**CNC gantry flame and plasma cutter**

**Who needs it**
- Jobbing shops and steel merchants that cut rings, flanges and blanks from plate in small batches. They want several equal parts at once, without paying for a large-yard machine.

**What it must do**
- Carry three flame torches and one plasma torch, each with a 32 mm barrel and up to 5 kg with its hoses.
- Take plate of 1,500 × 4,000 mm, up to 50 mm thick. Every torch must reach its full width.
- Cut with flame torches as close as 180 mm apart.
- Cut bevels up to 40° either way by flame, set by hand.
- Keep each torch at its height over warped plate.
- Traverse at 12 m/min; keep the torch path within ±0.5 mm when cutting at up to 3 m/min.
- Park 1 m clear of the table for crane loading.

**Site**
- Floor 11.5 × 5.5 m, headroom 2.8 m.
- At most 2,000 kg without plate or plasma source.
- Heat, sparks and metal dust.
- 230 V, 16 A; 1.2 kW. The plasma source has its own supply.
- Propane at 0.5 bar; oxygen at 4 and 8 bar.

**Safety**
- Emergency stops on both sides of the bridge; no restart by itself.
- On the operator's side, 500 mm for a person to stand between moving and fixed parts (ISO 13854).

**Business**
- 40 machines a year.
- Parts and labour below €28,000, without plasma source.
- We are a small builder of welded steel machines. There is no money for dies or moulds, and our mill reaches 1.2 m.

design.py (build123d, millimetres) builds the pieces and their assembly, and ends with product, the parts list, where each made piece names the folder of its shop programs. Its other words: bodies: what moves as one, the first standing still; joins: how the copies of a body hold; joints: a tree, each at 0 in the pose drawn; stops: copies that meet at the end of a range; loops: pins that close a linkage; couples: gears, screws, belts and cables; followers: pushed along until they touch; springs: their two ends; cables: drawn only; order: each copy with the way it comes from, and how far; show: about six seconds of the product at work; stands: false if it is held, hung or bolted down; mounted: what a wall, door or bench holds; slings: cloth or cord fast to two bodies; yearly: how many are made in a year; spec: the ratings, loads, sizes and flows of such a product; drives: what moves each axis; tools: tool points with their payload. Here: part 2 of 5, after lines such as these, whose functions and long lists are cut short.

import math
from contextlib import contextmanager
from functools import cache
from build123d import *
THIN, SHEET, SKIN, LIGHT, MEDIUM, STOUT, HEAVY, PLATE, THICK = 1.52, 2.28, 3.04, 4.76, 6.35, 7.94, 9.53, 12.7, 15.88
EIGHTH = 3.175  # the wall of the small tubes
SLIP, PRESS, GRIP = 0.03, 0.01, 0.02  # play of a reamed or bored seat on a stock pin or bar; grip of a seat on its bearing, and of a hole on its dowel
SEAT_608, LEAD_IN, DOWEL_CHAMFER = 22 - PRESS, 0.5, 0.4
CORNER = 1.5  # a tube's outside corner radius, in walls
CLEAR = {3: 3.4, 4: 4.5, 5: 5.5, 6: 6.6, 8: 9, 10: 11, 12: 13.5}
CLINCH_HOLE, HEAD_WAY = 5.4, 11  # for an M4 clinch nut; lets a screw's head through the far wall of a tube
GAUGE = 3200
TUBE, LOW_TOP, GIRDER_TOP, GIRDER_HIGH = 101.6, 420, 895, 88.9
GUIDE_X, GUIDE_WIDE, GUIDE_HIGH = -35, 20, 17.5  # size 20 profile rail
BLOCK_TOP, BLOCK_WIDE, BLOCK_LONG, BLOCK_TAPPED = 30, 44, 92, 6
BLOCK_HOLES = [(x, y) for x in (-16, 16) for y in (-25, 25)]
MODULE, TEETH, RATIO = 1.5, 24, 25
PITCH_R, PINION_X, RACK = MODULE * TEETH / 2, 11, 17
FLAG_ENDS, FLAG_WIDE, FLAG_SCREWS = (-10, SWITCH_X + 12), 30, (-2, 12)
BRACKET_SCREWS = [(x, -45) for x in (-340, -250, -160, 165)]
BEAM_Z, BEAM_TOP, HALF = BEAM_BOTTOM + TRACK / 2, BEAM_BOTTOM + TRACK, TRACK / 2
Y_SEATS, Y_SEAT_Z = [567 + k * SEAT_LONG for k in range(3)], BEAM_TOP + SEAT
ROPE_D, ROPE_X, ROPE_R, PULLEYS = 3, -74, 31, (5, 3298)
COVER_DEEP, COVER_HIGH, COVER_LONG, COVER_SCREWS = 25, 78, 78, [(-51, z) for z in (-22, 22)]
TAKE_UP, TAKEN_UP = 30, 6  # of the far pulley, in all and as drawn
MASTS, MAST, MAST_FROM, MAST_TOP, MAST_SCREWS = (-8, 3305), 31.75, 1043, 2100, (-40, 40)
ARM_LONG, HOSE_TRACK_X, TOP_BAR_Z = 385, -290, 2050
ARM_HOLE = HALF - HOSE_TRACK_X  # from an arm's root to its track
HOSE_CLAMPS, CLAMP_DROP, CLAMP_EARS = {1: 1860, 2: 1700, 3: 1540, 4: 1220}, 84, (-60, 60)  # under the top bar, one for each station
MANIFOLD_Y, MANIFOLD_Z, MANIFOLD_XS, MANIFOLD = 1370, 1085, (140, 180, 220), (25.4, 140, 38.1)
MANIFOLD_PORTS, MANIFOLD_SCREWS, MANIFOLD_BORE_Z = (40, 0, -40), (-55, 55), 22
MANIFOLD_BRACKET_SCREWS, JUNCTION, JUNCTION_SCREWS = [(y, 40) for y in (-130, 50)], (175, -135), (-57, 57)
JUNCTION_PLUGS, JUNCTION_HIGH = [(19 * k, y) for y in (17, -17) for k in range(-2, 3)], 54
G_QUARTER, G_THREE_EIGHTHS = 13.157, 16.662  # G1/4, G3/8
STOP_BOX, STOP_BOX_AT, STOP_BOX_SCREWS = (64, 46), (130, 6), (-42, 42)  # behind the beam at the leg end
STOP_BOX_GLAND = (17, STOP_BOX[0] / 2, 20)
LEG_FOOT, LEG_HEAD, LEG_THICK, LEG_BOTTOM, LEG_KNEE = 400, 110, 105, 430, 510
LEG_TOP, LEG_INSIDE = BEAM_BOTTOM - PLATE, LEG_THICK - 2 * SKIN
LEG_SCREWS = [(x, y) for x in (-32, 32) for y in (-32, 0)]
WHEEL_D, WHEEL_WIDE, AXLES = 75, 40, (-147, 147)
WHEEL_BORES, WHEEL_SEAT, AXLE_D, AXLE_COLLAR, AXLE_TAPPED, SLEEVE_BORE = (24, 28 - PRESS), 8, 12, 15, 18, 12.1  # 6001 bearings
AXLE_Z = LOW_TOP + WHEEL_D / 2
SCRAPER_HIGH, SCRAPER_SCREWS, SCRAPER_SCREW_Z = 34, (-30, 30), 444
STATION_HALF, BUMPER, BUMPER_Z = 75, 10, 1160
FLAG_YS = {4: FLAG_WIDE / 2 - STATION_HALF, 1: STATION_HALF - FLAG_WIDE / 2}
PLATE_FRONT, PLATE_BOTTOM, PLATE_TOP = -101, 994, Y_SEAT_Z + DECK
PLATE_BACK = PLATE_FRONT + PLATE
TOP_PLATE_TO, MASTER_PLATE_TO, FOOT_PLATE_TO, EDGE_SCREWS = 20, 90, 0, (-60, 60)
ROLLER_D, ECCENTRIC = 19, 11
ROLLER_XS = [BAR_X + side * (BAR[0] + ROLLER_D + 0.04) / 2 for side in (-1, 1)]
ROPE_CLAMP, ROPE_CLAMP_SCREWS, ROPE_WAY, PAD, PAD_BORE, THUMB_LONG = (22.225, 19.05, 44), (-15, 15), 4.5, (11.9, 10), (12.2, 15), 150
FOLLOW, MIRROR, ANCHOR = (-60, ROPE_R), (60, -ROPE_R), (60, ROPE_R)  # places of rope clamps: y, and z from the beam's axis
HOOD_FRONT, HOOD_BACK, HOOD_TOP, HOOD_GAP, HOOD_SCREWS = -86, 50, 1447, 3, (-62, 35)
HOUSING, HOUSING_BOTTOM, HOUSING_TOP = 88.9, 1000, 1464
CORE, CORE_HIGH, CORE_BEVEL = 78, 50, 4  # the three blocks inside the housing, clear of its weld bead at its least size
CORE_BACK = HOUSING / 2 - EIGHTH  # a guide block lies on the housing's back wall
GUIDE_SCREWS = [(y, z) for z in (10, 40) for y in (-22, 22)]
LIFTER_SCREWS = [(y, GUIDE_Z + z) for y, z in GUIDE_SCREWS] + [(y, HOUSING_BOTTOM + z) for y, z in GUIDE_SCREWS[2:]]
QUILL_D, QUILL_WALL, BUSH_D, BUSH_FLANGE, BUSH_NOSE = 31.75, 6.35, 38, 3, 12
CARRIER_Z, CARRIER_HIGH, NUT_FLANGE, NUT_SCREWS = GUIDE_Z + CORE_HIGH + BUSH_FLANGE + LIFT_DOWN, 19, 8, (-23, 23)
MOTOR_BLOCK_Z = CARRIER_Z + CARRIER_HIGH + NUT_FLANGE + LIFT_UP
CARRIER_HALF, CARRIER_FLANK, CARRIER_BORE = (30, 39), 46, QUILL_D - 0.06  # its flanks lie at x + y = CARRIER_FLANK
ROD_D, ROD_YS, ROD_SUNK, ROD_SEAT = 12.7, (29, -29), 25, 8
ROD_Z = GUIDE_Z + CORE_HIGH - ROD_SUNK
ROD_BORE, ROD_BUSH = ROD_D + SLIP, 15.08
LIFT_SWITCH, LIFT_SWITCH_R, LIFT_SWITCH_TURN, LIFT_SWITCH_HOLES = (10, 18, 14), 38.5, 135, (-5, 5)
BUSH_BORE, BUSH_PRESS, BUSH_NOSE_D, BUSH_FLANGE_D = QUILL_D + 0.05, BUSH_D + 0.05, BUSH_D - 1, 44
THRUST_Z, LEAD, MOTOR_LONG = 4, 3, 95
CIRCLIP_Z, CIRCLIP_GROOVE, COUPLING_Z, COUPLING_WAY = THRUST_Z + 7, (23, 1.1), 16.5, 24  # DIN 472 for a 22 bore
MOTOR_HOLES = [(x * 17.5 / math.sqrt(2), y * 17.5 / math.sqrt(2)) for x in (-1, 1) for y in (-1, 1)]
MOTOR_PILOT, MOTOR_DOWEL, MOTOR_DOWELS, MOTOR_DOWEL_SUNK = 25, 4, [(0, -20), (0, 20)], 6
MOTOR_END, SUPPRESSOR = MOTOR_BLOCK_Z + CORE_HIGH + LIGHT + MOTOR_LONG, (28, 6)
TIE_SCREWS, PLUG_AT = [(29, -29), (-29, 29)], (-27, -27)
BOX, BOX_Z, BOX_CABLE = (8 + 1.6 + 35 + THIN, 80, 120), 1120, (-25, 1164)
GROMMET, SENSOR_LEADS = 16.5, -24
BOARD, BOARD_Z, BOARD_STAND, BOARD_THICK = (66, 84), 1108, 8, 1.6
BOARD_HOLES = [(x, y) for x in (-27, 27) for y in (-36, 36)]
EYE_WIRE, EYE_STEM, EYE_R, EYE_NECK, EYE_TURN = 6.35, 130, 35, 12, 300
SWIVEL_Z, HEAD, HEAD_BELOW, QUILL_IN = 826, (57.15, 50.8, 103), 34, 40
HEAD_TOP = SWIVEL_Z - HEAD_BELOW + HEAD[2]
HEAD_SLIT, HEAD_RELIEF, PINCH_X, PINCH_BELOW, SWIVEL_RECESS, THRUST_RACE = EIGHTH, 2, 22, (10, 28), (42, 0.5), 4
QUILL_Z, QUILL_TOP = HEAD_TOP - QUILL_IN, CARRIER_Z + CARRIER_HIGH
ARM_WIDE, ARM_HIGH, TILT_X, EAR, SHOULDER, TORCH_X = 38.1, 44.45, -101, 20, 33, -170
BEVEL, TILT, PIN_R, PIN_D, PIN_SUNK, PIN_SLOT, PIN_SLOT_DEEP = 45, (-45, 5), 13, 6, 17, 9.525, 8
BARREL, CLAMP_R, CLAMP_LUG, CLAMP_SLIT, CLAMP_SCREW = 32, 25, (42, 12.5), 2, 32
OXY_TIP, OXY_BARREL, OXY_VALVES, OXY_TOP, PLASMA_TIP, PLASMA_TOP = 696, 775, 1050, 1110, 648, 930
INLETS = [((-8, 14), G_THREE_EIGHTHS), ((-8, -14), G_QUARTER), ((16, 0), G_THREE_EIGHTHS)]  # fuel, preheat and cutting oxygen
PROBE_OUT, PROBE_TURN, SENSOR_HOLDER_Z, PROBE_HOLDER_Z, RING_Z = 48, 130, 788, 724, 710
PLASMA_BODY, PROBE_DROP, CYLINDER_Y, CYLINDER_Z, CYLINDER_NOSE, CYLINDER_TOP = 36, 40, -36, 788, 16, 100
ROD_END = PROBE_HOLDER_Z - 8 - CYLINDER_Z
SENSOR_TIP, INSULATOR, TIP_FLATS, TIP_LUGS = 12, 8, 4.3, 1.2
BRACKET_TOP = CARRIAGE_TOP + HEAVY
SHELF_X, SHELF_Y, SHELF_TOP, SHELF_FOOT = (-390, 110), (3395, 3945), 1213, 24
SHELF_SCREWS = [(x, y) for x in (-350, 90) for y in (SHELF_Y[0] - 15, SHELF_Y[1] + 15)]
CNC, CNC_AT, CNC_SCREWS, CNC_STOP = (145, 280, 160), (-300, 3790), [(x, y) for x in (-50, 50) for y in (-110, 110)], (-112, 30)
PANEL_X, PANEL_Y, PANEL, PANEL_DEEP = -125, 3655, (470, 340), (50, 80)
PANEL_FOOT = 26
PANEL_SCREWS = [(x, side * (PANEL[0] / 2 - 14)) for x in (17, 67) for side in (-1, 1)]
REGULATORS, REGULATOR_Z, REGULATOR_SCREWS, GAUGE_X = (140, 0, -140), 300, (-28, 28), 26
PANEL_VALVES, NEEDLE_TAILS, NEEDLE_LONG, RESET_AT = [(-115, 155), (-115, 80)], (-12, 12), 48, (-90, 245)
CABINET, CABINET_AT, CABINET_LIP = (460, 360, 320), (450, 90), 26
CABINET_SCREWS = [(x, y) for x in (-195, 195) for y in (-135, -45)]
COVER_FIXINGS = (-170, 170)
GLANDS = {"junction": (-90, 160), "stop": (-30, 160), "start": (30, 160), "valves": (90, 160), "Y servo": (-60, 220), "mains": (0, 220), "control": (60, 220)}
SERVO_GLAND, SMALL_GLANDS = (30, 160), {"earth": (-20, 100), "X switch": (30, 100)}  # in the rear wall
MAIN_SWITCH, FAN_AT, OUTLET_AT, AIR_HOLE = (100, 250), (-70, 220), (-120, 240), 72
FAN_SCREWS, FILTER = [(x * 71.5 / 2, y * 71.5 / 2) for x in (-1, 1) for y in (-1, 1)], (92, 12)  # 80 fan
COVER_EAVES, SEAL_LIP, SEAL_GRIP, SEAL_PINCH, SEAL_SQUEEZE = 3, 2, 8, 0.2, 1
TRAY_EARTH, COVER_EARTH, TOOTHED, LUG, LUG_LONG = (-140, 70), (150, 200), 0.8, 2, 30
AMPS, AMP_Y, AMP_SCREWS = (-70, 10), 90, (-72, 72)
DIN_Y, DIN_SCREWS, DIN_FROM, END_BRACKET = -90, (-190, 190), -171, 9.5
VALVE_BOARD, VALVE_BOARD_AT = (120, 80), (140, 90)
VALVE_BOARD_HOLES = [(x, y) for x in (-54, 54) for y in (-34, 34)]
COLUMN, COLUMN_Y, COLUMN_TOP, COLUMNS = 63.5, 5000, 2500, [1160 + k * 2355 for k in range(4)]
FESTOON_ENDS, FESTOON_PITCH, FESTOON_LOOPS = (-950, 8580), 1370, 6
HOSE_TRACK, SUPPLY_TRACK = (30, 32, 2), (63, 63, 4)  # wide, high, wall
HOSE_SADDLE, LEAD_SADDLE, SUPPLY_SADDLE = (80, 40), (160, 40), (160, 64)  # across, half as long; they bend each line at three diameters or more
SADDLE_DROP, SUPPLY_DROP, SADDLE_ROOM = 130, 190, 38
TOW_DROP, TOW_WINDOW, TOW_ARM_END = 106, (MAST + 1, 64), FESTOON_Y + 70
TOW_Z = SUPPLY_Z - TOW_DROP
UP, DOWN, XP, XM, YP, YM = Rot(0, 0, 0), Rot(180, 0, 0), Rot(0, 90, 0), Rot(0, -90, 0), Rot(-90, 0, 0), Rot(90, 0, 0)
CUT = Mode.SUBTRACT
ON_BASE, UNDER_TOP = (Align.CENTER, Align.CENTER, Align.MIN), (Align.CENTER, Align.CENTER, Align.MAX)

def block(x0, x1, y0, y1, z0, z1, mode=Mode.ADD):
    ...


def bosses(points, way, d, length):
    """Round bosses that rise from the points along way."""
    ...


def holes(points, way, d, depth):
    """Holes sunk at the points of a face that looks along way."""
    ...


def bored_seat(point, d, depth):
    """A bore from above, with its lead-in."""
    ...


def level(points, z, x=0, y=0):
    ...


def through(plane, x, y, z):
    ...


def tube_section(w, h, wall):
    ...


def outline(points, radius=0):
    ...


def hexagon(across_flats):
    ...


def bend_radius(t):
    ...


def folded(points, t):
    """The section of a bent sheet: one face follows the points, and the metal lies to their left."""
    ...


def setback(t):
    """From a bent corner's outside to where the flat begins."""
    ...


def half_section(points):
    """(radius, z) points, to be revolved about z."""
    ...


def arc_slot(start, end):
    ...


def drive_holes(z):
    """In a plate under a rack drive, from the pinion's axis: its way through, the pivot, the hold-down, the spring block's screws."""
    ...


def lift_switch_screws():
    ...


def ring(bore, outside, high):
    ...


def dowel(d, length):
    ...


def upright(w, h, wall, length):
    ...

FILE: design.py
@cache
def pulley_cover(long):
    """x from the beam's face, y from the pulley's axis; the rope leaves toward +y."""
    t, back = THIN, -COVER_LONG / 2
    front, half = back + long, COVER_HIGH / 2
    with BuildPart() as cover:
        extrude(folded([(0, back - 18), (0, back), (t - COVER_DEEP, back), (t - COVER_DEEP, front)], t), half - setback(t), both=True)
        lips = folded([(-1, half), (-COVER_DEEP, half), (-COVER_DEEP, -half), (-1, -half)], t)
        extrude(through(Plane.XZ, 0, front, 0) * lips, long - setback(t))
        holes([(0, y, z) for y, z in COVER_SCREWS], XP, CLEAR[4], t)
    return cover.part


def make_pulley_cover():
    return pulley_cover(COVER_LONG)


def make_tension_cover():
    return pulley_cover(COVER_LONG + TAKE_UP)


def leg_edge():
    return [(LEG_FOOT / 2, LEG_BOTTOM), (LEG_FOOT / 2, LEG_KNEE), (LEG_HEAD / 2, LEG_TOP)]


@cache
def make_leg_side():
    with BuildPart() as side:
        extrude(Plane.XZ * outline(leg_edge() + [(-x, z) for x, z in leg_edge()[::-1]]), SKIN / 2, both=True)
        holes([(x, SKIN / 2, AXLE_Z) for x in AXLES], YP, 8.5, SKIN)
    return side.part


@cache
def make_leg_edge():
    with BuildPart() as strip:
        extrude(Plane.XZ * folded(leg_edge(), SKIN), LEG_INSIDE / 2, both=True)
        holes([(LEG_FOOT / 2, y, SCRAPER_SCREW_Z) for y in SCRAPER_SCREWS], XP, CLINCH_HOLE, SKIN)
    return strip.part


@cache
def make_leg_head():
    with BuildPart() as head:
        Box(LEG_HEAD, LEG_THICK, PLATE, align=ON_BASE)
        holes(level(LEG_SCREWS, PLATE), UP, 8, PLATE)
    return head.part


@cache
def make_leg_wheel():
    # Unflanged, on two 6001 bearings
    half, floor, (shoulder, seat) = WHEEL_WIDE / 2, WHEEL_WIDE / 2 - WHEEL_SEAT, [d / 2 for d in WHEEL_BORES]
    end = [(shoulder, floor), (seat, floor), (seat, half - 0.5), (seat + 0.5, half), (WHEEL_D / 2 - 2, half), (WHEEL_D / 2, half - 2)]
    with BuildPart() as wheel:
        revolve(half_section([(r, -z) for r, z in end] + end[::-1]), Axis.Z)
    return wheel.part


@cache
def make_leg_axle():
    half, collar, r = LEG_INSIDE / 2, WHEEL_WIDE / 2 - WHEEL_SEAT, AXLE_D / 2
    end = [(0, half), (r - 0.5, half), (r, half - 0.5), (r, collar), (AXLE_COLLAR / 2, collar)]
    with BuildPart() as axle:
        revolve(half_section([(r, -z) for r, z in end] + end[::-1]), Axis.Z)
        holes([(0, 0, half)], UP, 8, AXLE_TAPPED)
        holes([(0, 0, -half)], DOWN, 8, AXLE_TAPPED)
    return axle.part


def make_axle_sleeve():
    return ring(SLEEVE_BORE, 15.5, (LEG_INSIDE - WHEEL_WIDE) / 2)


@cache
def make_scraper():
    with BuildPart() as scraper:
        block(0, SKIN, -LEG_THICK / 2, LEG_THICK / 2, LOW_TOP + 1, LOW_TOP + 1 + SCRAPER_HIGH)
        with BuildSketch(Plane.YZ):
            with Locations(*[(y, SCRAPER_SCREW_Z) for y in SCRAPER_SCREWS]):
                SlotOverall(9, CLEAR[4], rotation=90)  # sets the gap over the rail
        extrude(amount=SKIN, mode=CUT)
    return scraper.part


# ---------------------------------------------------------------- hose frame and festoons

@cache
def mast(top):
    with BuildPart() as tube:
        extrude(tube_section(MAST, MAST, EIGHTH), top - MAST_FROM)
        holes([(-MAST / 2, 0, BEAM_Z + z - MAST_FROM) for z in MAST_SCREWS], XM, CLEAR[6], EIGHTH)
        holes([(MAST / 2, 0, BEAM_Z + z - MAST_FROM) for z in MAST_SCREWS], XP, HEAD_WAY, EIGHTH)
    return tube.part


def make_mast():
    return mast(MAST_TOP)


def make_tow_mast():
    return mast(TOW_Z + MAST / 2 + 5)


def make_tow_arm():
    # Reaches through the tow trolley's window, and so pulls and pushes the supply festoon
    return upright(MAST, MAST, EIGHTH, TOW_ARM_END - MASTS[1] - MAST / 2)


@cache
def make_track_arm():
    with BuildPart() as arm:
        extrude(Plane.YZ * tube_section(MAST, MAST, EIGHTH), -ARM_LONG)
        holes([(-ARM_HOLE, 0, -MAST / 2)], DOWN, CLEAR[6], EIGHTH)
        holes([(-ARM_HOLE, 0, MAST / 2)], UP, HEAD_WAY, EIGHTH)
    return arm.part


@cache
def make_top_bar():
    with BuildPart() as bar:
        extrude(Plane.ZX * tube_section(MAST, MAST, EIGHTH), MASTS[1] - MASTS[0] - MAST)
        holes([(0, 100, -MAST / 2)], DOWN, 4.2, EIGHTH)  # vent
        holes([(0, y + ear - MASTS[0] - MAST / 2, -MAST / 2) for y in HOSE_CLAMPS.values() for ear in CLAMP_EARS], DOWN, 6, EIGHTH)
    return bar.part


@cache
def c_track(section, start, end, screws):
    """Festoon track with its end stops and threaded hangers, along y; z = 0 is its top."""
    wide, high, wall = section
    with BuildPart() as track:
        block(-wide / 2, wide / 2, start, end, -high, 0)
        block(wall - wide / 2, wide / 2 - wall, start + 10, end - 10, wall - high, -10, CUT)
        block(-5, 5, start + 10, end - 10, -high, 1 + wall - high, CUT)
        holes([(0, y, 0) for y in screws], UP, 6, 10)
    return track.part


def make_hose_track():
    return c_track(HOSE_TRACK, MASTS[0] - 25, MASTS[1] + 25, MASTS)


def make_supply_track():
    return c_track(SUPPLY_TRACK, *FESTOON_ENDS, tuple(COLUMNS))


@cache
def saddle(size, drop):
    """An arched saddle along y, its top so far below z = 0, between two cheeks under a cross bar."""
    # The rubber-lined bar that clamps the lines on it is left out
    (d, half), bar = size, SADDLE_ROOM - drop
    with BuildPart() as part:
        with BuildSketch(Plane.XZ):
            with Locations((0, -drop - d / 2)):
                Circle(d / 2)
                Circle(d / 2 - 2, mode=CUT)
                Rectangle(d, d / 2, align=(Align.CENTER, Align.MAX), mode=CUT)
        extrude(amount=half, both=True)
        block(-12, 12, -half, half, bar, bar + 4)
        for y in (-half, half - 3):
            block(-12, 12, y, y + 3, -drop - 3, bar)
    return part.part


@cache
def trolley(section, size, drop, turn, window=None):
    """A festoon trolley, its wheels drawn as a block; turn: 0 for lines that cross the track, 90 for lines along it."""
    wide, high, wall = section
    with BuildPart() as part:
        add(saddle(size, drop).rotate(Axis.Z, turn))
        block(wall + 0.1 - wide / 2, wide / 2 - wall - 0.1, -wide - 5, wide + 5, wall + 0.02 - high, -10.2)
        block(-2, 2, -35, 35, SADDLE_ROOM - drop, -20)
        if window:
            block(-2, 2, -window[0] / 2, window[0] / 2, -TOW_DROP - window[1] / 2, -TOW_DROP + window[1] / 2, CUT)
    return part.part


def make_supply_trolley():
    return trolley(SUPPLY_TRACK, SUPPLY_SADDLE, SUPPLY_DROP, 90)


def make_tow_trolley():
    return trolley(SUPPLY_TRACK, SUPPLY_SADDLE, SUPPLY_DROP, 90, TOW_WINDOW)


@cache
def end_clamp(size):
    """The fixed end of a station's loop; z = 0 is the top bar's underside."""
    with BuildPart() as part:
        add(saddle(size, CLAMP_DROP))
        block(-12, 12, CLAMP_EARS[0] - 10, CLAMP_EARS[1] + 10, -4, 0)
        block(-2, 2, -35, 35, SADDLE_ROOM - CLAMP_DROP, 0)
        holes([(0, y, 0) for y in CLAMP_EARS], UP, CLEAR[6], 4)
    return part.part


@cache
def make_manifold_bracket():
    """x from the beam's back, y from the manifolds' middle, z = 0 under them."""
    with BuildPart() as bracket:
        extrude(through(Plane.XZ, 0, 80, 0) * folded([(0, 55), (0, -SKIN), (190, -SKIN)], SKIN), 270)
        holes([(SKIN, y, z) for y, z in MANIFOLD_BRACKET_SCREWS], XP, CLEAR[6], SKIN)
        holes([(x - HALF, y, 0) for x in MANIFOLD_XS for y in MANIFOLD_SCREWS], UP, CLEAR[5], SKIN)
        holes([(JUNCTION[0] - HALF + x, JUNCTION[1], 0) for x in JUNCTION_SCREWS], UP, CLINCH_HOLE, SKIN)
    return bracket.part


@cache
def make_manifold():
    # One gas: in at the end, out to the three flame torches, all G1/4
    wide, long, high = MANIFOLD
    with BuildPart() as bar:
        Box(wide, long, high, align=ON_BASE)
        holes([(0, long / 2, MANIFOLD_BORE_Z)], YP, 11.8, 116)
        holes([(0, long / 2, MANIFOLD_BORE_Z)], YP, G_QUARTER, 12)
        holes([(0, y, high) for y in MANIFOLD_PORTS], UP, 11.8, high - MANIFOLD_BORE_Z)
        holes([(0, y, high) for y in MANIFOLD_PORTS], UP, G_QUARTER, 10)
        holes([(0, y, 0) for y in MANIFOLD_SCREWS], DOWN, 5, 11)
    return bar.part


@cache
def make_hose_tail():
    with BuildPart() as tail:
        extrude(hexagon(17), 7)
        bosses([(0, 0, 0)], DOWN, G_QUARTER, 8)
        bosses([(0, 0, 7)], UP, 8, 22)
        holes([(0, 0, 29)], UP, 5, 37)
    return tail.part


@cache
def make_valve_nipple():
    with BuildPart() as nipple:
        extrude(hexagon(17), 7)
        bosses([(0, 0, -8)], UP, G_QUARTER, 25)
        holes([(0, 0, 17)], UP, 5, 25)
    return nipple.part


@cache
def make_solenoid_valve():
    """Stands on a nipple in the port at z = 0, with its hose tail on top and its coil toward +x. Only its swivel nut turns to fit it."""
    with BuildPart() as valve:
        extrude(Pos(0, 0, 9) * hexagon(17), 12)  # the swivel nut, drawn as one with the body
        bosses([(0, 0, 21)], UP, 11, 1)
        block(-12, 12, -12, 12, 22, 62)
        bosses([(0, 0, 62)], UP, 8, 22)
        bosses([(12, 0, 42)], XP, 10, 12)
        bosses([(24, 0, 42)], XP, 28, 36)
        holes([(0, 0, 84)], UP, 5, 84)
        holes([(0, 0, 9)], DOWN, G_QUARTER, 8)
    return valve.part


@cache
def make_junction_box():
    with BuildPart() as box:
        with BuildSketch():
            RectangleRounded(128, 70, 6)
        extrude(amount=5)
        block(-49, 49, -35, 35, 5, 32)
        bosses(level(JUNCTION_PLUGS, 32), UP, 15, JUNCTION_HIGH - 32)
        holes([(x, 0, 5) for x in JUNCTION_SCREWS], UP, CLEAR[4], 5)
    return box.part


@cache
def make_stop_box():
    """A one-button box, with its gland toward +y."""
    wide, high = STOP_BOX
    with BuildPart() as box:
        with BuildSketch():
            RectangleRounded(wide, wide, 5)
        extrude(amount=high)
        with BuildSketch():
            SlotOverall(100, 20, rotation=90)
        extrude(amount=5)
        bosses([STOP_BOX_GLAND], YP, 17, 20)
        block(4 - wide / 2, wide / 2 - 4, 4 - wide / 2, wide / 2 - 4, 4, high - 15, CUT)
        holes([STOP_BOX_GLAND], YP, 7, 4)
        holes([STOP_BOX_GLAND], YM, 7, 20)
        holes([(0, 0, high)], UP, 22, 15)
        holes([(0, y, 5) for y in STOP_BOX_SCREWS], UP, CLEAR[5], 5)
    return box.part


# ---------------------------------------------------------------- station carriage

@cache
def make_station_plate():
    edge_zs = (PLATE_BOTTOM + PLATE / 2, PLATE_TOP - PLATE / 2)
    with BuildPart() as plate:
        block(0, PLATE, -STATION_HALF, STATION_HALF, PLATE_BOTTOM, PLATE_TOP)
        holes([(0, y, z) for y in EDGE_SCREWS for z in edge_zs], XM, CLEAR[6], PLATE)
        holes([(0, y, z) for y, z in LIFTER_SCREWS], XM, CLEAR[6], PLATE)
        holes([(0, y, BEAM_Z + z + dz) for y, z in (FOLLOW, MIRROR, ANCHOR) for dz in ROPE_CLAMP_SCREWS], XM, CLEAR[5], PLATE)
        holes([(0, y, BEAM_Z + z) for y, z in (FOLLOW, MIRROR)], XM, 6, PLATE)
        holes([(PLATE / 2, STATION_HALF, BUMPER_Z)], YP, 4, 14)
    return plate.part


@cache
def top_plate(master):
    with BuildPart() as plate:
        block(PLATE_BACK, MASTER_PLATE_TO if master else TOP_PLATE_TO, -STATION_HALF, STATION_HALF, 0, PLATE)
        fillet(plate.edges().filter_by(Axis.Z).group_by(Axis.X)[-1], 3)
        holes(level(BLOCK_HOLES, PLATE, GUIDE_X), UP, CLEAR[5], PLATE)
        holes(level(BLOCK_HOLES, PLATE, GUIDE_X), UP, 9.5, 5.5)
        holes([(PLATE_BACK, y, PLATE / 2) for y in EDGE_SCREWS], XM, 6, 16)
        if master:
            for (u, v, z), d in drive_holes(PLATE):
                holes([(PINION_X + u, v, z)], UP, d, PLATE)
            for way, y in ((YM, -STATION_HALF), (YP, STATION_HALF)):
                holes([(x, y, PLATE / 2) for x in HOOD_SCREWS], way, 4, 12)
        else:
            holes([(x, y, PLATE) for x in FLAG_SCREWS for y in FLAG_YS.values()], UP, 4, PLATE)
    return plate.part


def make_top_plate():
    return top_plate(False)


def make_master_plate():
    return top_plate(True)


@cache
def make_roller_plate():
    with BuildPart() as plate:
        extrude(outline([(PLATE_BACK, -STATION_HALF), (-25, -STATION_HALF), (FOOT_PLATE_TO, -50), (FOOT_PLATE_TO, 50), (-25, STATION_HALF), (PLATE_BACK, STATION_HALF)]), PLATE)
        holes([(x, 0, PLATE) for x in ROLLER_XS], UP, CLEAR[8], PLATE)
        holes([(x, 0, PLATE) for x in ROLLER_XS], UP, ECCENTRIC + SLIP, 9.5)
        holes([(PLATE_BACK, y, PLATE / 2) for y in EDGE_SCREWS], XM, 6, 16)
    return plate.part


@cache
def make_roller_stud():
    """Its eccentric collar sets the roller against the bar; the key goes in from below, through the nut."""
    with BuildPart() as stud:
        revolve(half_section([(0, -20), (4, -20), (4, -9), (ECCENTRIC / 2, -9), (ECCENTRIC / 2, 0), (7.5, 0), (7.5, 1), (6, 1), (6, 12.1), (7.5, 12.1), (7.5, 13.5), (0, 13.5)]), Axis.Z)
        extrude(Pos(0, 0, 13.5) * hexagon(4), -4, mode=CUT)
        extrude(Pos(0, 0, -20) * hexagon(4), 4, mode=CUT)
    return stud.part


@cache
def make_rope_clamp():
    # One run of the rope passes through it. A brass pad presses the rope into the groove that this hole leaves in the bore's floor
    deep, wide, high = ROPE_CLAMP
    with BuildPart() as clamp:
        block(0, deep, -wide / 2, wide / 2, -high / 2, high / 2)
        holes([(ROPE_X - PLATE_BACK, wide / 2, 0)], YP, ROPE_WAY, wide)
        holes([(0, 0, 0)], XM, *PAD_BORE)
        holes([(0, 0, z) for z in ROPE_CLAMP_SCREWS], XM, 5, deep)
    return clamp.part


def make_rope_pad():
    return dowel(*PAD)


@cache
def make_thumb_screw():
    """M6, long enough to be turned in front of the lifter; z = 0 is its tip."""
    with BuildPart() as screw:
        bosses([(0, 0, 0)], UP, 6, THUMB_LONG)
        bosses([(0, 0, THUMB_LONG)], UP, 10, 6)
        bosses([(0, 0, THUMB_LONG + 6)], UP, 20, 8)
    return screw.part


@cache
def make_drive_hood():
    """Over the Y drive, open at the back; z = 0 is the master plate's underside."""
    t, half, high = THIN, STATION_HALF + THIN, HOOD_TOP - Y_SEAT_Z - BLOCK_TOP
    with BuildPart() as hood:
        extrude(folded([(HOOD_BACK, half), (HOOD_FRONT, half), (HOOD_FRONT, -half), (HOOD_BACK, -half)], t), high - setback(t))
        extrude(Plane.XZ * folded([(HOOD_BACK, high), (HOOD_FRONT, high), (HOOD_FRONT, high - 40)], t), half - setback(t), both=True)
        block(HOOD_FRONT, HOOD_FRONT + 10, -half, half, 0, PLATE, CUT)
        for y in (-half, half - t):  # the sides reach down over beam and rack, and keep fingers from the pinion
            block(GUIDE_X + GUIDE_WIDE / 2 + HOOD_GAP, PINION_X + PITCH_R - MODULE - HOOD_GAP, y, y + t, HOOD_GAP - BLOCK_TOP, 0)
            block(0, HOOD_BACK, y, y + t, RACK + HOOD_GAP - BLOCK_TOP, 0)
        holes([(x, half, PLATE / 2) for x in HOOD_SCREWS], YP, CLEAR[4], 2 * half)
    return hood.part


# ---------------------------------------------------------------- lifter

@cache
def make_lifter_housing():
    half = HOUSING / 2
    with BuildPart() as housing:
        extrude(Pos(0, 0, HOUSING_BOTTOM) * tube_section(HOUSING, HOUSING, EIGHTH), HOUSING_TOP - HOUSING_BOTTOM)
        holes([(half, y, z) for y, z in LIFTER_SCREWS], XP, CLEAR[6], EIGHTH)
        holes([(-half, y, BOARD_Z + z) for y, z in BOARD_HOLES], XM, 3, EIGHTH)
        holes([(-half, *BOX_CABLE)], XM, GROMMET, EIGHTH)
    return housing.part


def core_outline(back=CORE / 2):
    with BuildSketch() as shape:
        with Locations(((back - CORE / 2) / 2, 0)):
            Rectangle(back + CORE / 2, CORE)
        chamfer(shape.vertices(), CORE_BEVEL)
    return shape.sketch


@cache
def make_guide_block():
    with BuildPart() as guide:
        extrude(core_outline(CORE_BACK), CORE_HIGH)
        bored_seat((0, 0, CORE_HIGH), BUSH_D, CORE_HIGH)
        holes([(0, y, CORE_HIGH) for y in ROD_YS], UP, ROD_BORE, ROD_SUNK)
        holes([(0, y, CORE_HIGH) for y in ROD_YS], UP, CLEAR[4], CORE_HIGH)
        holes([(CORE_BACK, y, z) for y, z in GUIDE_SCREWS], XP, 6, 18)
        holes(level(lift_switch_screws(), CORE_HIGH), UP, 3, 9)
    return guide.part


@cache
def make_guide_bush():
    """z = 0 is under its flange; the bellows is clipped on the lower bush's nose."""
    bore, press, nose, flange = BUSH_BORE / 2, BUSH_PRESS / 2, BUSH_NOSE_D / 2, BUSH_FLANGE_D / 2
    low = -CORE_HIGH - BUSH_NOSE
    with BuildPart() as bush:
        revolve(half_section([(bore, low + 0.5), (bore + 0.5, low), (nose, low), (nose, -CORE_HIGH), (press, 2 - CORE_HIGH), (press, 0), (flange, 0), (flange, BUSH_FLANGE), (bore, BUSH_FLANGE)]), Axis.Z)
    return bush.part


def make_quill():
    return ring(QUILL_D - 2 * QUILL_WALL, QUILL_D, QUILL_TOP - QUILL_Z)


@cache
def make_guide_rod():
    long = MOTOR_BLOCK_Z + ROD_SEAT - ROD_Z
    with BuildPart() as rod:
        bosses([(0, 0, 0)], UP, ROD_D, long)
        holes([(0, 0, long)], UP, 4, 13)
        holes([(0, 0, 0)], DOWN, 4, 13)
    return rod.part


@cache
def make_nut_carrier():
    """Pressed on the quill; it runs on both rods, which keep the torch from turning."""
    x, y = CARRIER_HALF
    side = [(CARRIER_FLANK - y, -y), (x, x - CARRIER_FLANK), (x, CARRIER_FLANK - x), (CARRIER_FLANK - y, y)]
    with BuildPart() as carrier:
        extrude(outline(side + [(-a, -b) for a, b in side], 5), CARRIER_HIGH)
        bored_seat((0, 0, CARRIER_HIGH), CARRIER_BORE, CARRIER_HIGH)
        for rod in ROD_YS:
            bored_seat((0, rod, CARRIER_HIGH), ROD_BUSH - GRIP, CARRIER_HIGH)
        holes([(screw, 0, CARRIER_HIGH) for screw in NUT_SCREWS], UP, 4, CARRIER_HIGH)
    return carrier.part


@cache
def make_lead_nut():
    with BuildPart() as part:
        with BuildSketch():
            SlotOverall(58, 32)
        extrude(amount=NUT_FLANGE)
        bosses([(0, 0, 0)], DOWN, 18.8, 24)
        holes([(0, 0, NUT_FLANGE)], UP, 12.06, NUT_FLANGE + 24)
        holes([(x, 0, NUT_FLANGE) for x in NUT_SCREWS], UP, CLEAR[4], NUT_FLANGE)
        holes([(x, 0, NUT_FLANGE) for x in NUT_SCREWS], UP, 8, 4.5)
    return part.part


@cache
def make_lead_screw():
    """Tr12x3, its end turned for bearing, lock nut and coupling; z = 0 is the shoulder."""
    with BuildPart() as screw:
        bosses([(0, 0, 0)], DOWN, 12, 195)
        bosses([(0, 0, 0)], UP, 8, 12)
        bosses([(0, 0, 0)], UP, 6, 23.5)
    return screw.part


@cache
def make_motor_block():
    with BuildPart() as mount:
        extrude(core_outline(), CORE_HIGH)
        holes([(0, 0, CORE_HIGH)], UP, 18, CORE_HIGH)
        holes([(0, 0, CORE_HIGH)], UP, SEAT_608, CORE_HIGH - THRUST_Z)
        bored_seat((0, 0, CORE_HIGH), COUPLING_WAY, CORE_HIGH - CIRCLIP_Z - 3)
        holes([(0, 0, CIRCLIP_Z)], DOWN, *CIRCLIP_GROOVE)
        holes(level(MOTOR_HOLES, CORE_HIGH), UP, 8.2, 5)  # room for the heads of the motor's screws
        holes(level(MOTOR_DOWELS, CORE_HIGH), UP, MOTOR_DOWEL - GRIP, MOTOR_DOWEL_SUNK + 1)
        holes([(0, y, 0) for y in ROD_YS], DOWN, CLEAR[4], CORE_HIGH)
        holes([(0, y, 0) for y in ROD_YS], DOWN, ROD_D + 0.1, ROD_SEAT)
        holes(level(TIE_SCREWS, CORE_HIGH), UP, 5, 14)
        holes(level(lift_switch_screws(), 0), DOWN, 3, 9)
        holes([(*PLUG_AT, CORE_HIGH)], UP, 17, CORE_HIGH)  # cable way
        holes([(CORE / 2, 0, COUPLING_Z + z) for z in (5, 21)], XP, 8.5, CORE / 2)  # reach the coupling's screws
    return mount.part


@cache
def make_motor_plate():
    """Two dowels and the pilot's bore set the motor in line with the thrust bearing; the coupling's spider takes what is left."""
    with BuildPart() as plate:
        extrude(outline([(22, -12), (22, 12), (7, 38), (-7, 38), (-22, 12), (-22, -12), (-7, -38), (7, -38)], 4), LIGHT)
        bored_seat((0, 0, LIGHT), MOTOR_PILOT + SLIP, LIGHT)
        holes(level(MOTOR_DOWELS, LIGHT), UP, MOTOR_DOWEL + SLIP, LIGHT)
        holes(level(MOTOR_HOLES + [(0, y) for y in ROD_YS], LIGHT), UP, CLEAR[4], LIGHT)
    return plate.part


@cache
def make_circlip():
    d, _ = CIRCLIP_GROOVE
    with BuildPart() as clip:
        bosses([(0, 0, 0)], UP, d, 1)
        holes([(0, 0, 1)], UP, 19.4, 1)
        block(0, d, -3, 3, 0, 1, CUT)
    return clip.part


@cache
def make_coupling():
    # A jaw coupling, whose upper hub lifts out with the motor; drawn as one
    with BuildPart() as coupling:
        bosses([(0, 0, 0)], UP, 20, 26)
        holes([(0, 0, 26)], UP, 6, 26)
        holes([(0, 0, 26)], UP, 8, 14)
    return coupling.part


@cache
def make_lift_motor():
    with BuildPart() as motor:
        bosses([(0, 0, 0)], UP, 42, MOTOR_LONG)
        bosses([(0, 0, 0)], DOWN, MOTOR_PILOT, 2)
        holes([(0, 0, -2)], DOWN, 8.06, 8)
        holes([(0, 0, 26)], UP, 16.06, 20)
        holes(level(MOTOR_HOLES, 0), DOWN, 4, 9)
    return motor.part


@cache
def make_lift_motor_shaft():
    with BuildPart() as shaft:
        bosses([(0, 0, 6.03)], UP, 16, 19.94)
        bosses([(0, 0, 6.03)], DOWN, 8, 31)
    return shaft.part


@cache
def make_suppressor():
    """Sits on the motor's terminals: a choke in each lead, a capacitor across the brushes and one from each brush to the can."""
    with BuildPart() as suppressor:
        bosses([(0, 0, 0)], UP, *SUPPRESSOR)
    return suppressor.part


@cache
def make_lift_switch():
    """An inductive switch that looks toward -x, at the nut carrier's flank."""
    with BuildPart() as switch:
        Box(*LIFT_SWITCH, align=ON_BASE)
        holes([(0, y, LIFT_SWITCH[2]) for y in LIFT_SWITCH_HOLES], UP, CLEAR[3], LIFT_SWITCH[2])
    return switch.part

@cache
def make_bellows():
    """Aluminised glass cloth, with a clip at each cuff; z = 0 is the head's top."""
    long, folds, crest, root, cloth = HOUSING_BOTTOM - HEAD_TOP, 9, 40, 29, 0.8
    zs = [12 + k * (long - 26) / (2 * folds) for k in range(2 * folds + 1)]
    pleats = [(crest if k % 2 else root, z) for k, z in enumerate(zs)]
    low, high, cuff = QUILL_D / 2, BUSH_NOSE_D / 2 - 0.5, 24
    outside = [(low, 0), (cuff, 0), (cuff, zs[0]), *pleats, (cuff, zs[-1]), (cuff, long), (high, long)]
    inside = [(low, zs[0] + cloth), (root - cloth / 2, zs[0] + cloth), *[(r - cloth * 2.5, z) for r, z in pleats[1:-1]], (root - cloth / 2, zs[-1] - cloth), (high, zs[-1] - cloth)]
    with BuildPart() as bellows:
        revolve(half_section(outside + inside[::-1]), Axis.Z)
    return bellows.part


@cache
def make_lifter_cap():
    with BuildPart() as cap:
        with BuildSketch():
            RectangleRounded(HOUSING, HOUSING, CORNER * EIGHTH)
        extrude(amount=SKIN)
        holes(level(TIE_SCREWS, SKIN), UP, CLEAR[5], SKIN)
        holes([(*PLUG_AT, SKIN)], UP, 16.5, SKIN)
    return cap.part


EYE_BEND = math.degrees(math.acos(EYE_NECK / (EYE_NECK + EYE_R)))
EYE_X = -EYE_STEM - (EYE_NECK + EYE_R) * math.sin(math.radians(EYE_BEND))


@cache
def make_hose_eye():
    with BuildPart() as eye:
        with BuildLine() as path:
            stem = Line((0, 0), (-EYE_STEM, 0))
            neck = JernArc(stem @ 1, stem % 1, EYE_NECK, -EYE_BEND)
            JernArc(neck @ 1, neck % 1, EYE_R, EYE_TURN)
        with BuildSketch(Plane.YZ):
            Circle(EYE_WIRE / 2)
        sweep(path=path.line)
    return eye.part


@cache
def grommet(wall):
    """z = 0 is the wall's outer face."""
    bore, r, lip = 6, GROMMET / 2, 1.2
    with BuildPart() as part:
        revolve(half_section([(bore, lip), (r + lip, lip), (r + lip, 0), (r, 0), (r, -wall), (r + lip, -wall), (r, -wall - lip), (bore, -wall - lip)]), Axis.Z)
    return part.part


@cache
def make_lifter_plug():
    with BuildPart() as plug:
        bosses([(0, 0, 0)], DOWN, 16, 8)
        extrude(hexagon(19), 4)
        revolve(half_section([(0, 4), (8, 4), (8, 10), (10, 10), (10, 24), (8.5, 24), (8.5, 46), (5, 58), (0, 58)]), Axis.Z)
    return plug.part


@cache
def board(size, fixings):
    with BuildPart() as bare:
        with BuildSketch():
            Rectangle(*size)
            with Locations(*fixings):
                Circle(1.6, mode=CUT)
        extrude(amount=BOARD_THICK)
    return bare.part


def make_lifter_board():
    return board(BOARD, tuple(BOARD_HOLES))


def make_valve_board():
    return board(VALVE_BOARD, tuple(VALVE_BOARD_HOLES))


@cache
def make_board_cover():
    """x = 0 is the housing's front, z = 0 the cover's middle."""
    (deep, wide, high), t = BOX, THIN
    with BuildPart() as cover:
        extrude(folded([(-1, wide / 2), (-deep, wide / 2), (-deep, -wide / 2), (-1, -wide / 2)], t), high / 2 - setback(t), both=True)
        extrude(Plane.XZ * folded([(-1, high / 2), (-deep, high / 2), (-deep, -high / 2), (-1, -high / 2)], t), wide / 2 - setback(t), both=True)
        holes([(-deep, y, BOARD_Z - BOX_Z + z) for y, z in BOARD_HOLES], XM, CLEAR[3], t)
        holes([(SENSOR_LEADS, 0, -high / 2)], DOWN, GROMMET, t)
    return cover.part


# ---------------------------------------------------------------- torch holder and torches

@cache
def make_head():
    """Two screws pinch it on the quill. They let it turn at about 50 N m, before a blow on the torch can bend the rods."""
    deep, wide, high = HEAD
    top = high - HEAD_BELOW
    floor, pinch = top - QUILL_IN, [top - z for z in PINCH_BELOW]
    with BuildPart() as head:
        block(-deep / 2, deep / 2, -wide / 2, wide / 2, -HEAD_BELOW, top)
        bored_seat((0, 0, top), QUILL_D + SLIP, QUILL_IN)
        block(0, deep / 2, -HEAD_SLIT / 2, HEAD_SLIT / 2, floor, top, CUT)
        block(0, deep / 2, -wide / 2, wide / 2, floor, floor + HEAD_RELIEF, CUT)
        holes([(PINCH_X, wide / 2, z) for z in pinch], YP, CLEAR[6], wide / 2)
        holes([(PINCH_X, 0, z) for z in pinch], YP, 6, wide / 2)
        holes([(deep / 2, 0, 0)], XP, 10.5, deep)
        holes([(-deep / 2, 0, 0)], XM, *SWIVEL_RECESS)  # the arm bears on its corners only, where friction holds most
        extrude(through(Plane.YZ, -deep / 2, 0, 0) * arc_slot(-BEVEL, BEVEL), PIN_SLOT_DEEP, mode=CUT)
    return head.part


@cache
def make_torch_arm():
    root = -HEAD[0] / 2
    with BuildPart() as arm:
        block(TILT_X - EAR, root, -ARM_WIDE / 2, ARM_WIDE / 2, -ARM_HIGH / 2, ARM_HIGH / 2)
        block(TILT_X - EAR, TILT_X + SHOULDER, -ARM_WIDE / 2, 0, -ARM_HIGH / 2, ARM_HIGH / 2, CUT)
        holes([(root, 0, 0)], XP, 10, 24)
        holes([(root, 0, -PIN_R)], XP, PIN_D - GRIP, PIN_SUNK + 1)
        holes([(TILT_X, 0, 0)], YM, 8, ARM_WIDE / 2)
        holes([(TILT_X, 0, -PIN_R)], YM, PIN_D - GRIP, ARM_WIDE / 2)
    return arm.part


def clamp_outline():
    ear_end, ear, (lug, lug_half) = TILT_X + EAR - TORCH_X, ARM_WIDE / 2, CLAMP_LUG
    with BuildSketch() as shape:
        Circle(CLAMP_R)
        Polygon((0, -ear), (ear_end, -ear), (ear_end, 0), (0, 0), align=None)
        Polygon((-lug, -lug_half), (0, -lug_half), (0, lug_half), (-lug, lug_half), align=None)
        fillet([v for v in shape.vertices() if abs(math.hypot(v.X, v.Y) - CLAMP_R) < 0.01], 7)
    return shape.sketch


@cache
def make_torch_clamp():
    """About the torch's axis: a slit collar for a 32 barrel, with an ear on which it tilts."""
    pivot, ear = TILT_X - TORCH_X, ARM_WIDE / 2
    with BuildPart() as clamp:
        extrude(clamp_outline(), ARM_HIGH / 2, both=True)
        bored_seat((0, 0, ARM_HIGH / 2), BARREL + SLIP, ARM_HIGH)
        block(-CLAMP_LUG[0], 0, -CLAMP_SLIT / 2, CLAMP_SLIT / 2, -ARM_HIGH / 2, ARM_HIGH / 2, CUT)
        holes([(-CLAMP_SCREW, -CLAMP_R, 0)], YM, CLEAR[6], CLAMP_R)
        holes([(-CLAMP_SCREW, 0, 0)], YM, 6, CLAMP_R)
        holes([(pivot, -ear, 0)], YM, 8.4, ear)
        extrude(through(Plane.XZ, pivot, 0, 0) * arc_slot(*TILT), ear, mode=CUT)
    return clamp.part


@cache
def make_star_knob():
    with BuildPart() as knob:
        bosses([(0, 0, 0)], DOWN, 10, 80)
        bosses([(0, 0, 0)], UP, 22, 12)
        with BuildSketch(Plane.XY.offset(12)):
            Circle(26)
            with PolarLocations(31, 6):
                Circle(9.5, mode=CUT)
        extrude(amount=16)
    return knob.part


@cache
def make_flame_torch():
    """A machine torch with a 32 barrel and three needle valves; z = 0 is the barrel's lower end."""
    valves, top = OXY_VALVES - OXY_BARREL, OXY_TOP - OXY_BARREL
    with BuildPart() as torch:
        revolve(half_section([(0, -14), (9, -14), (9, 0), (13, 0), (BARREL / 2, 6), (BARREL / 2, valves - 8), (25, valves), (25, top - 12), (0, top - 12)]), Axis.Z)
        for at, thread in INLETS:
            bosses([(*at, top - 12)], UP, thread, 12)
        for way, z in ((XM, valves + 14), (YM, valves + 14), (YP, valves + 38)):
            bosses([(0, 0, z)], way, 11, 44)
            with Locations(Pos(0, 0, z) * way * Pos(0, 0, 48)):
                Cylinder(13, 12)
        holes([(0, 0, -14)], DOWN, 8, 14)
    return torch.part


@cache
def make_nozzle():
    long = OXY_BARREL - 14 - OXY_TIP
    with BuildPart() as nozzle:
        revolve(half_section([(0.7, -long), (3, -long), (5.5, 10 - long), (5.5, -6), (8, -6), (8, 0), (4, 0), (4, 8), (0.7, 8)]), Axis.Z)
    return nozzle.part


@cache
def make_nozzle_nut():
    """z = 0 is the torch's seat."""
    with BuildPart() as part:
        extrude(Pos(0, 0, -14) * hexagon(22), 25)
        holes([(0, 0, 11)], UP, 18, 17)
        holes([(0, 0, 11)], UP, 11.2, 25)
    return part.part


@cache
def flashback_arrestor(thread):
    with BuildPart() as arrestor:
        extrude(hexagon(19), 14)
        bosses([(0, 0, 14)], UP, 20, 52)
        bosses([(0, 0, 66)], UP, 8, 22)
        holes([(0, 0, 0)], DOWN, thread, 10)
    return arrestor.part


@cache
def make_plasma_torch():
    """z = 0 is its tip."""
    neck, top = SWIVEL_Z - ARM_HIGH / 2 - PLASMA_TIP, PLASMA_TOP - PLASMA_TIP
    with BuildPart() as torch:
        revolve(half_section([(0, 48), (PLASMA_BODY / 2, 48), (PLASMA_BODY / 2, neck), (BARREL / 2, neck), (BARREL / 2, top), (0, top)]), Axis.Z)
    return torch.part


@cache
def make_plasma_cap():
    with BuildPart() as cap:
        revolve(half_section([(0, 0), (3, 0), (14, 20), (14, 36), (17, 40), (17, 48), (0, 48)]), Axis.Z)
    return cap.part


def torch_collar(bore, wing):
    """A collar with a set screw, and a wing that ends round this point."""
    with BuildSketch() as plan:
        Circle(bore / 2 + 9)
        SlotCenterPoint((wing[0] / 2, wing[1] / 2), wing, 24)
    with BuildPart() as collar:
        extrude(plan.sketch, PLATE)
        holes([(0, 0, PLATE)], UP, bore + 0.6, PLATE)
        holes([(0, bore / 2 + 9, PLATE / 2)], YP, 5, bore / 2)
    return collar.part


def stem_holes(sides):
    holes([(side * PROBE_OUT, 0, PLATE) for side in sides], UP, 8.1, PLATE)
    holes([(side * PROBE_OUT, 12, PLATE / 2) for side in sides], YP, 5, 12)


@cache
def make_sensor_holder():
    with BuildPart() as holder:
        add(torch_collar(BARREL, (PROBE_OUT, 0)))
        stem_holes((1,))
    return holder.part


@cache
def make_cylinder_holder():
    # Behind the plasma torch
    with BuildPart() as holder:
        add(torch_collar(PLASMA_BODY, (0, CYLINDER_Y)))
        holes([(0, CYLINDER_Y, PLATE)], UP, CYLINDER_NOSE, PLATE)
    return holder.part


@cache
def make_probe_holder():
    """A fork round the plasma torch. The cylinder lowers it to find the plate, and draws it up out of the spatter for the cut."""
    gap, end = PLASMA_BODY / 2 + 3, PROBE_OUT + 12
    side = [(12, CYLINDER_Y - 10), (end, -12), (end, 12), (gap, 12), (gap, -9), (9, -gap)]
    with BuildPart() as fork:
        extrude(outline(side + [(-x, y) for x, y in side[::-1]], 5), PLATE)
        holes([(0, CYLINDER_Y, PLATE)], UP, CLEAR[6], PLATE)
        stem_holes((-1, 1))
    return fork.part


@cache
def make_probe_cylinder():
    """With its valve on top; z = 0 is the shoulder of its M16x1.5 nose."""
    with BuildPart() as cylinder:
        bosses([(0, 0, 0)], DOWN, CYLINDER_NOSE, 16)
        bosses([(0, 0, 0)], UP, 20, CYLINDER_TOP - 30)
        block(-9, 9, -9, 9, CYLINDER_TOP - 30, CYLINDER_TOP)
        holes([(0, 0, -16)], DOWN, 6.06, 22)
        holes([(0, 0, 6)], DOWN, 16.06, PROBE_DROP + 8)
    return cylinder.part


@cache
def make_probe_piston():
    with BuildPart() as piston:
        bosses([(0, 0, 6 + PROBE_DROP)], UP, 16, 8)
        bosses([(0, 0, ROD_END)], UP, 6, 6 + PROBE_DROP - ROD_END)
    return piston.part


@cache
def make_height_sensor():
    """Capacitive; its stem screens the lead from the tip. z = 0 is the ring's top."""
    foot = SENSOR_TIP + INSULATOR
    with BuildPart() as sensor:
        revolve(half_section([(0, foot), (4, foot), (4, 152), (13, 152), (13, 205), (6, 212), (6, 226), (0, 226)]), Axis.Z)
        holes([(0, 0, foot)], DOWN, 5, 12)
    return sensor.part


@cache
def make_sensor_insulator():
    """Keeps the tip and its ring off the stem, and so off the torch."""
    with BuildPart() as bush:
        bosses([(0, 0, SENSOR_TIP)], UP, 8, INSULATOR)
        bosses([(0, 0, SENSOR_TIP)], UP, 5, INSULATOR + 12)
        holes([(0, 0, SENSOR_TIP)], DOWN, 2.5, INSULATOR + 8)
    return bush.part


@cache
def make_sensor_tip():
    """Its two lugs lie in the ring's slot and keep the ring from turning on its screw."""
    with BuildPart() as tip:
        with BuildSketch():
            Circle(4)
            Rectangle(8, TIP_FLATS, mode=Mode.INTERSECT)
            Circle(CLEAR[4] / 2, mode=CUT)
        extrude(amount=-TIP_LUGS)
        bosses([(0, 0, 0)], UP, 8, SENSOR_TIP)
        bosses([(0, 0, SENSOR_TIP)], UP, 2.5, INSULATOR + 8)
        holes([(0, 0, 0)], DOWN, 4, 10)
    return tip.part


@cache
def make_sensor_ring():
    # The electrode of the height sensor
    with BuildPart() as electrode:
        with BuildSketch():
            Circle(24)
            SlotCenterPoint((PROBE_OUT / 2, 0), (PROBE_OUT, 0), 13)
            Circle(17, mode=CUT)
            with Locations((PROBE_OUT, 0)):
                RectangleRounded(8.4, CLEAR[4], 0.8, mode=CUT)
        extrude(amount=THIN)
    return electrode.part


@cache
def make_plate_probe():
    """Inductive. Lowered, its face is 6 above the torch's tip, and it switches with the tip 9 above the plate. z = 0 is the top of its head."""
    with BuildPart() as probe:
        revolve(half_section([(0, -30), (16, -30), (16, -4), (12, 0), (4, 0), (4, 40), (0, 40)]), Axis.Z)
    return probe.part


# ---------------------------------------------------------------- console and gas panel

@cache
def make_console_bracket():
    """x as in the product, y from the girder's middle."""
    far = SHELF_Y[1] + SHELF_FOOT + 4 - GAUGE
    with BuildPart() as bracket:
        extrude(outline([(-465, -60), (-125, -60), (-125, 82), (125, 82), (125, -60), (205, -60), (205, 82), (120, far), (-385, far), (-465, 82)], 12), HEAVY)
        holes(level(BRACKET_SCREWS, HEAVY), UP, CLEAR[8], HEAVY)
        holes(level(SHELF_SCREWS, HEAVY, 0, -GAUGE), UP, 5, HEAVY)
    return bracket.part


@cache
def make_shelf():
    """x and y as in the product, z = 0 on the bracket."""
    (x0, x1), (y0, y1), high, t = SHELF_X, SHELF_Y, SHELF_TOP - BRACKET_TOP, SHEET
    with BuildPart() as shelf:
        hat = folded([(y1 + SHELF_FOOT, t), (y1, t), (y1, high), (y0, high), (y0, t), (y0 - SHELF_FOOT, t)], t)
        extrude(through(Plane.YZ, x0, 0, 0) * hat, x1 - x0 - setback(t))
        extrude(through(Plane.XZ, 0, y1 - setback(t), 0) * folded([(x1, 12), (x1, high), (x1 - 40, high)], t), y1 - y0 - 2 * setback(t))
        holes(level(SHELF_SCREWS, t), UP, CLEAR[5], t)
        holes(level(CNC_SCREWS, high, *CNC_AT), UP, CLEAR[5], t)
        holes(level(PANEL_SCREWS, high, PANEL_X, PANEL_Y), UP, CLEAR[5], t)
    return shelf.part


@cache
def make_cnc():
    deep, wide, high = CNC
    with BuildPart() as unit:
        Box(deep, wide, high, align=ON_BASE)
        fillet(unit.edges().filter_by(Axis.X), 4)
        block(-deep / 2, 3 - deep / 2, 8 - wide / 2, wide / 2 - 8, 8, high - 8, CUT)
        block(-deep / 2, 5 - deep / 2, -60, 120, high - 42, high - 16, CUT)  # display
        holes([(3 - deep / 2, *CNC_STOP)], XM, 22, 40)
        holes(level(CNC_SCREWS, 0), DOWN, 5, 12)
        bosses([(deep / 2, -90, 50)], XP, 24, 30)  # keyed plug
    return unit.part


@cache
def make_keypad():
    """y and z as on the control; x = 0 is its face."""
    with BuildPart() as pad:
        block(-0.6, 0, -88, 126, 14, 112)
        with Locations(Pos(-1.6, 19, 63) * XM):
            with GridLocations(24, 26, 4, 8):
                Box(17, 19, 2)
    return pad.part


@cache
def make_gas_panel():
    """x = 0 is its face, z = 0 its foot."""
    (wide, high), (top, foot), t = PANEL, PANEL_DEEP, SHEET
    with BuildPart() as panel:
        sides = folded([(foot, wide / 2), (0, wide / 2), (0, -wide / 2), (foot, -wide / 2)], t)
        extrude(Pos(0, 0, setback(t)) * sides, high - 2 * setback(t))
        extrude(Plane.XZ * outline([(foot, 0), (foot + 1, 0), (foot + 1, high), (top, high)]), wide, both=True, mode=CUT)
        extrude(Plane.XZ * folded([(top, high), (0, high), (0, 1)], t), wide / 2 - setback(t), both=True)
        inner = wide / 2 - PANEL_FOOT
        for way in ([(inner, 0), (wide / 2, 0), (wide / 2, 10)], [(-wide / 2, 10), (-wide / 2, 0), (-inner, 0)]):
            extrude(Plane.YZ.offset(setback(t) + 2) * folded(way, t), foot - setback(t) - 4)  # feet
        holes([(0, y, REGULATOR_Z) for y in REGULATORS], XM, 44, t)
        holes([(0, y + dy, REGULATOR_Z) for y in REGULATORS for dy in REGULATOR_SCREWS], XM, CLEAR[4], t)
        holes([(0, y, z) for y, z in PANEL_VALVES + [RESET_AT]], XM, 22.3, t)
        holes([(t + GAUGE_X, y, high) for y in REGULATORS], UP, 16, t)
        holes(level(PANEL_SCREWS, t), UP, CLEAR[5], t)
    return panel.part


REGULATOR_DEEP, REGULATOR_R = 50, 33


@cache
def make_regulator():
    """x = 0 is the face that lies behind the panel."""
    with BuildPart() as body:
        bosses([(0, 0, 0)], XP, 2 * REGULATOR_R, REGULATOR_DEEP)
        bosses([(0, 0, 0)], XM, 36, 30)
        bosses([(0, 0, 0)], XM, 8, 45)  # spindle, knurled for its knob
        bosses([(GAUGE_X, 0, 0)], UP, 22, REGULATOR_R + 2)
        bosses([(GAUGE_X, 0, 0)], DOWN, 8, REGULATOR_R + 24)  # inlet tail
        holes([(GAUGE_X, 0, REGULATOR_R + 2)], UP, G_QUARTER, 12)
        holes([(REGULATOR_DEEP, 0, 0)], XP, G_QUARTER, 12)
        holes([(0, y, 0) for y in REGULATOR_SCREWS], XM, 4, 12)
    return body.part


@cache
def fluted_knob(d, high):
    with BuildPart() as knob:
        with BuildSketch():
            Circle(d / 2)
            with PolarLocations(d / 2 + 2, 8):
                Circle(4, mode=CUT)
        extrude(amount=high)
        holes([(0, 0, 0)], DOWN, 7.92, 15)
    return knob.part


@cache
def make_gauge():
    """z = 0 is its port's face."""
    with BuildPart() as gauge:
        bosses([(-14, 0, 48)], XP, 54, 30)
        fillet(gauge.edges().filter_by(GeomType.CIRCLE), 4)
        bosses([(0, 0, -10)], UP, G_QUARTER, 36)
        block(-7, 7, -7, 7, 10, 24)
    return gauge.part


@cache
def panel_device(head, high):
    """A 22 mm panel part: M22 neck behind z = 0, its knob or mushroom in front."""
    with BuildPart() as device:
        revolve(half_section([(0, -38), (10, -38), (10, -14), (11, -14), (11, 0), (15, 0), (15, 8), (9, 8), (9, 14), (head / 2, 14), (head / 2, high - 4), (head / 2 - 5, high), (0, high)]), Axis.Z)
    return device.part


@cache
def make_needle_valve():
    """z = 0 lies behind the panel. Its tails stand far enough apart for the hoses' ferrules."""
    with BuildPart() as valve:
        block(-13, 13, -20, 20, -26, 0)
        bosses([(0, 0, 0)], UP, 22, 12)
        bosses([(0, 0, 0)], UP, 8, 30)  # spindle, knurled for its knob
        bosses([(0, y, 0) for y in NEEDLE_TAILS], DOWN, 8, NEEDLE_LONG)
    return valve.part


# ---------------------------------------------------------------- cabinet

@cache
def make_cabinet_tray():
    (long, wide, high), t = CABINET, SHEET
    half, top = wide / 2 - THIN, high - THIN - setback(t)
    with BuildPart() as tray:
        extrude(Plane.XZ * folded([(-long / 2, top), (-long / 2, 0), (long / 2, 0), (long / 2, top)], t), half - setback(t), both=True)
        extrude(Plane.YZ * folded([(-half, CABINET_LIP), (-half, 0), (half, 0), (half, CABINET_LIP)], t), long / 2 - setback(t), both=True)
        holes([(x, half, CABINET_LIP - 9) for x in COVER_FIXINGS], YP, CLINCH_HOLE, wide)
        holes(level(CABINET_SCREWS, t), UP, CLEAR[6], t)
        holes([(x, DIN_Y, t) for x in DIN_SCREWS], UP, CLEAR[5], t)
        holes([(x, AMP_Y + y, t) for x in AMPS for y in AMP_SCREWS], UP, CLINCH_HOLE, t)
        holes(level(VALVE_BOARD_HOLES, t, *VALVE_BOARD_AT), UP, CLEAR[3], t)
        holes([(-long / 2, y, z) for y, z in GLANDS.values()], XM, 20.5, t)
        holes([(long / 2, *SERVO_GLAND)], XP, 20.5, t)
        holes([(long / 2, y, z) for y, z in SMALL_GLANDS.values()], XP, 12.3, t)
        holes([(long / 2, *MAIN_SWITCH)], XP, 22.3, t)
        holes([(long / 2, *TRAY_EARTH)], XP, CLEAR[8], t)
        holes([(long / 2, FAN_AT[0] + y, FAN_AT[1] + z) for y, z in FAN_SCREWS], XP, CLEAR[4], t)
        holes([(long / 2, *FAN_AT)], XP, AIR_HOLE, t)
    return tray.part


@cache
def make_cabinet_cover():
    (long, wide, high), t = CABINET, THIN
    with BuildPart() as cover:
        extrude(Plane.YZ * folded([(wide / 2, 6), (wide / 2, high), (-wide / 2, high), (-wide / 2, 6)], t), long / 2 + COVER_EAVES, both=True)
        holes([(x, wide / 2, CABINET_LIP - 9) for x in COVER_FIXINGS], YP, CLEAR[4], wide)
        holes([(COVER_EARTH[0], wide / 2, COVER_EARTH[1])], YP, CLEAR[8], t)
        holes([(OUTLET_AT[0], wide / 2, OUTLET_AT[1])], YP, AIR_HOLE, t)
        holes([(OUTLET_AT[0] + x, wide / 2, OUTLET_AT[1] + z) for x, z in FAN_SCREWS], YP, CLEAR[4], t)
    return cover.part


@cache
def make_cabinet_seal():
    """Pushed on the three free edges of an end wall, and drawn as it is before the cover squeezes it; x = 0 is the wall's outer face."""
    half, top, gap = CABINET[1] / 2 - THIN, CABINET[2] - THIN, setback(SHEET)
    x0, x1, grip = -SHEET - SEAL_LIP, SEAL_LIP, gap + SEAL_GRIP
    with BuildPart() as seal:
        block(x0, x1, -half - SEAL_SQUEEZE, half + SEAL_SQUEEZE, 0, top + SEAL_SQUEEZE)
        fillet(seal.edges().filter_by(Axis.X).group_by(Axis.Z)[-1], bend_radius(THIN) + SEAL_SQUEEZE)
        block(x0, x1, grip - half, half - grip, 0, top - grip, CUT)
        block(SEAL_PINCH - SHEET, -SEAL_PINCH, gap - half, half - gap, 0, top - gap, CUT)
        block(x0, x1, gap - half, half - gap, 0, gap, CUT)
    return seal.part


@cache
def make_filter_grille():
    """z = 0 lies on the wall."""
    wide, deep = FILTER
    with BuildPart() as grille:
        with BuildSketch():
            RectangleRounded(wide, wide, 5)
            with GridLocations(1, 7, 1, 7):
                SlotOverall(60, 4.5, mode=CUT)
        extrude(amount=deep)
        holes([(0, 0, 0)], DOWN, AIR_HOLE + 6, deep - 3)
        holes(level(FAN_SCREWS, deep), UP, CLEAR[4], deep)
    return grille.part


@cache
def make_filter_mat():
    with BuildPart() as mat:
        bosses([(0, 0, 0)], UP, AIR_HOLE + 6, FILTER[1] - 3)
    return mat.part


@cache
def make_servo_amplifier():
    with BuildPart() as amp:
        block(-25, 25, -80, 80, 0, 4)
        block(-25, 12, -64, 64, 4, 135)
        with Locations((18, 0, 69)):
            with GridLocations(1, 14, 1, 9):
                Box(14, 3, 130)  # cooling fins
        block(-18, 4, -50, 50, 135, 147)  # plugs
        holes([(0, y, 4) for y in AMP_SCREWS], UP, CLEAR[4], 4)
    return amp.part


@cache
def make_din_rail():
    """EN 60715 top hat, 35 x 7.5."""
    with BuildPart() as rail:
        section = outline([(-17.5, 7.5), (-17.5, 6.5), (-13.5, 6.5), (-13.5, 0), (13.5, 0), (13.5, 6.5), (17.5, 6.5), (17.5, 7.5), (12.5, 7.5), (12.5, 1), (-12.5, 1), (-12.5, 7.5)])
        extrude(Plane.YZ * section, DIN_SCREWS[1] + 10, both=True)
        holes([(x, 0, 1) for x in DIN_SCREWS], UP, CLEAR[5], 1)
    return rail.part


@cache
def din_unit(wide, long, high):
    """Clips on the top-hat rail; z = 0 is the rail's underside."""
    with BuildPart() as unit:
        block(-wide / 2, wide / 2, -long / 2, long / 2, 3, 0.7 * high)
        block(-wide / 2, wide / 2, -22, 22, 3, high)
        block(-wide / 2, wide / 2, -17.5, 17.5, 6.5, 7.5, CUT)
        block(-wide / 2, wide / 2, -16.8, 16.8, 0, 6.5, CUT)
    return unit.part
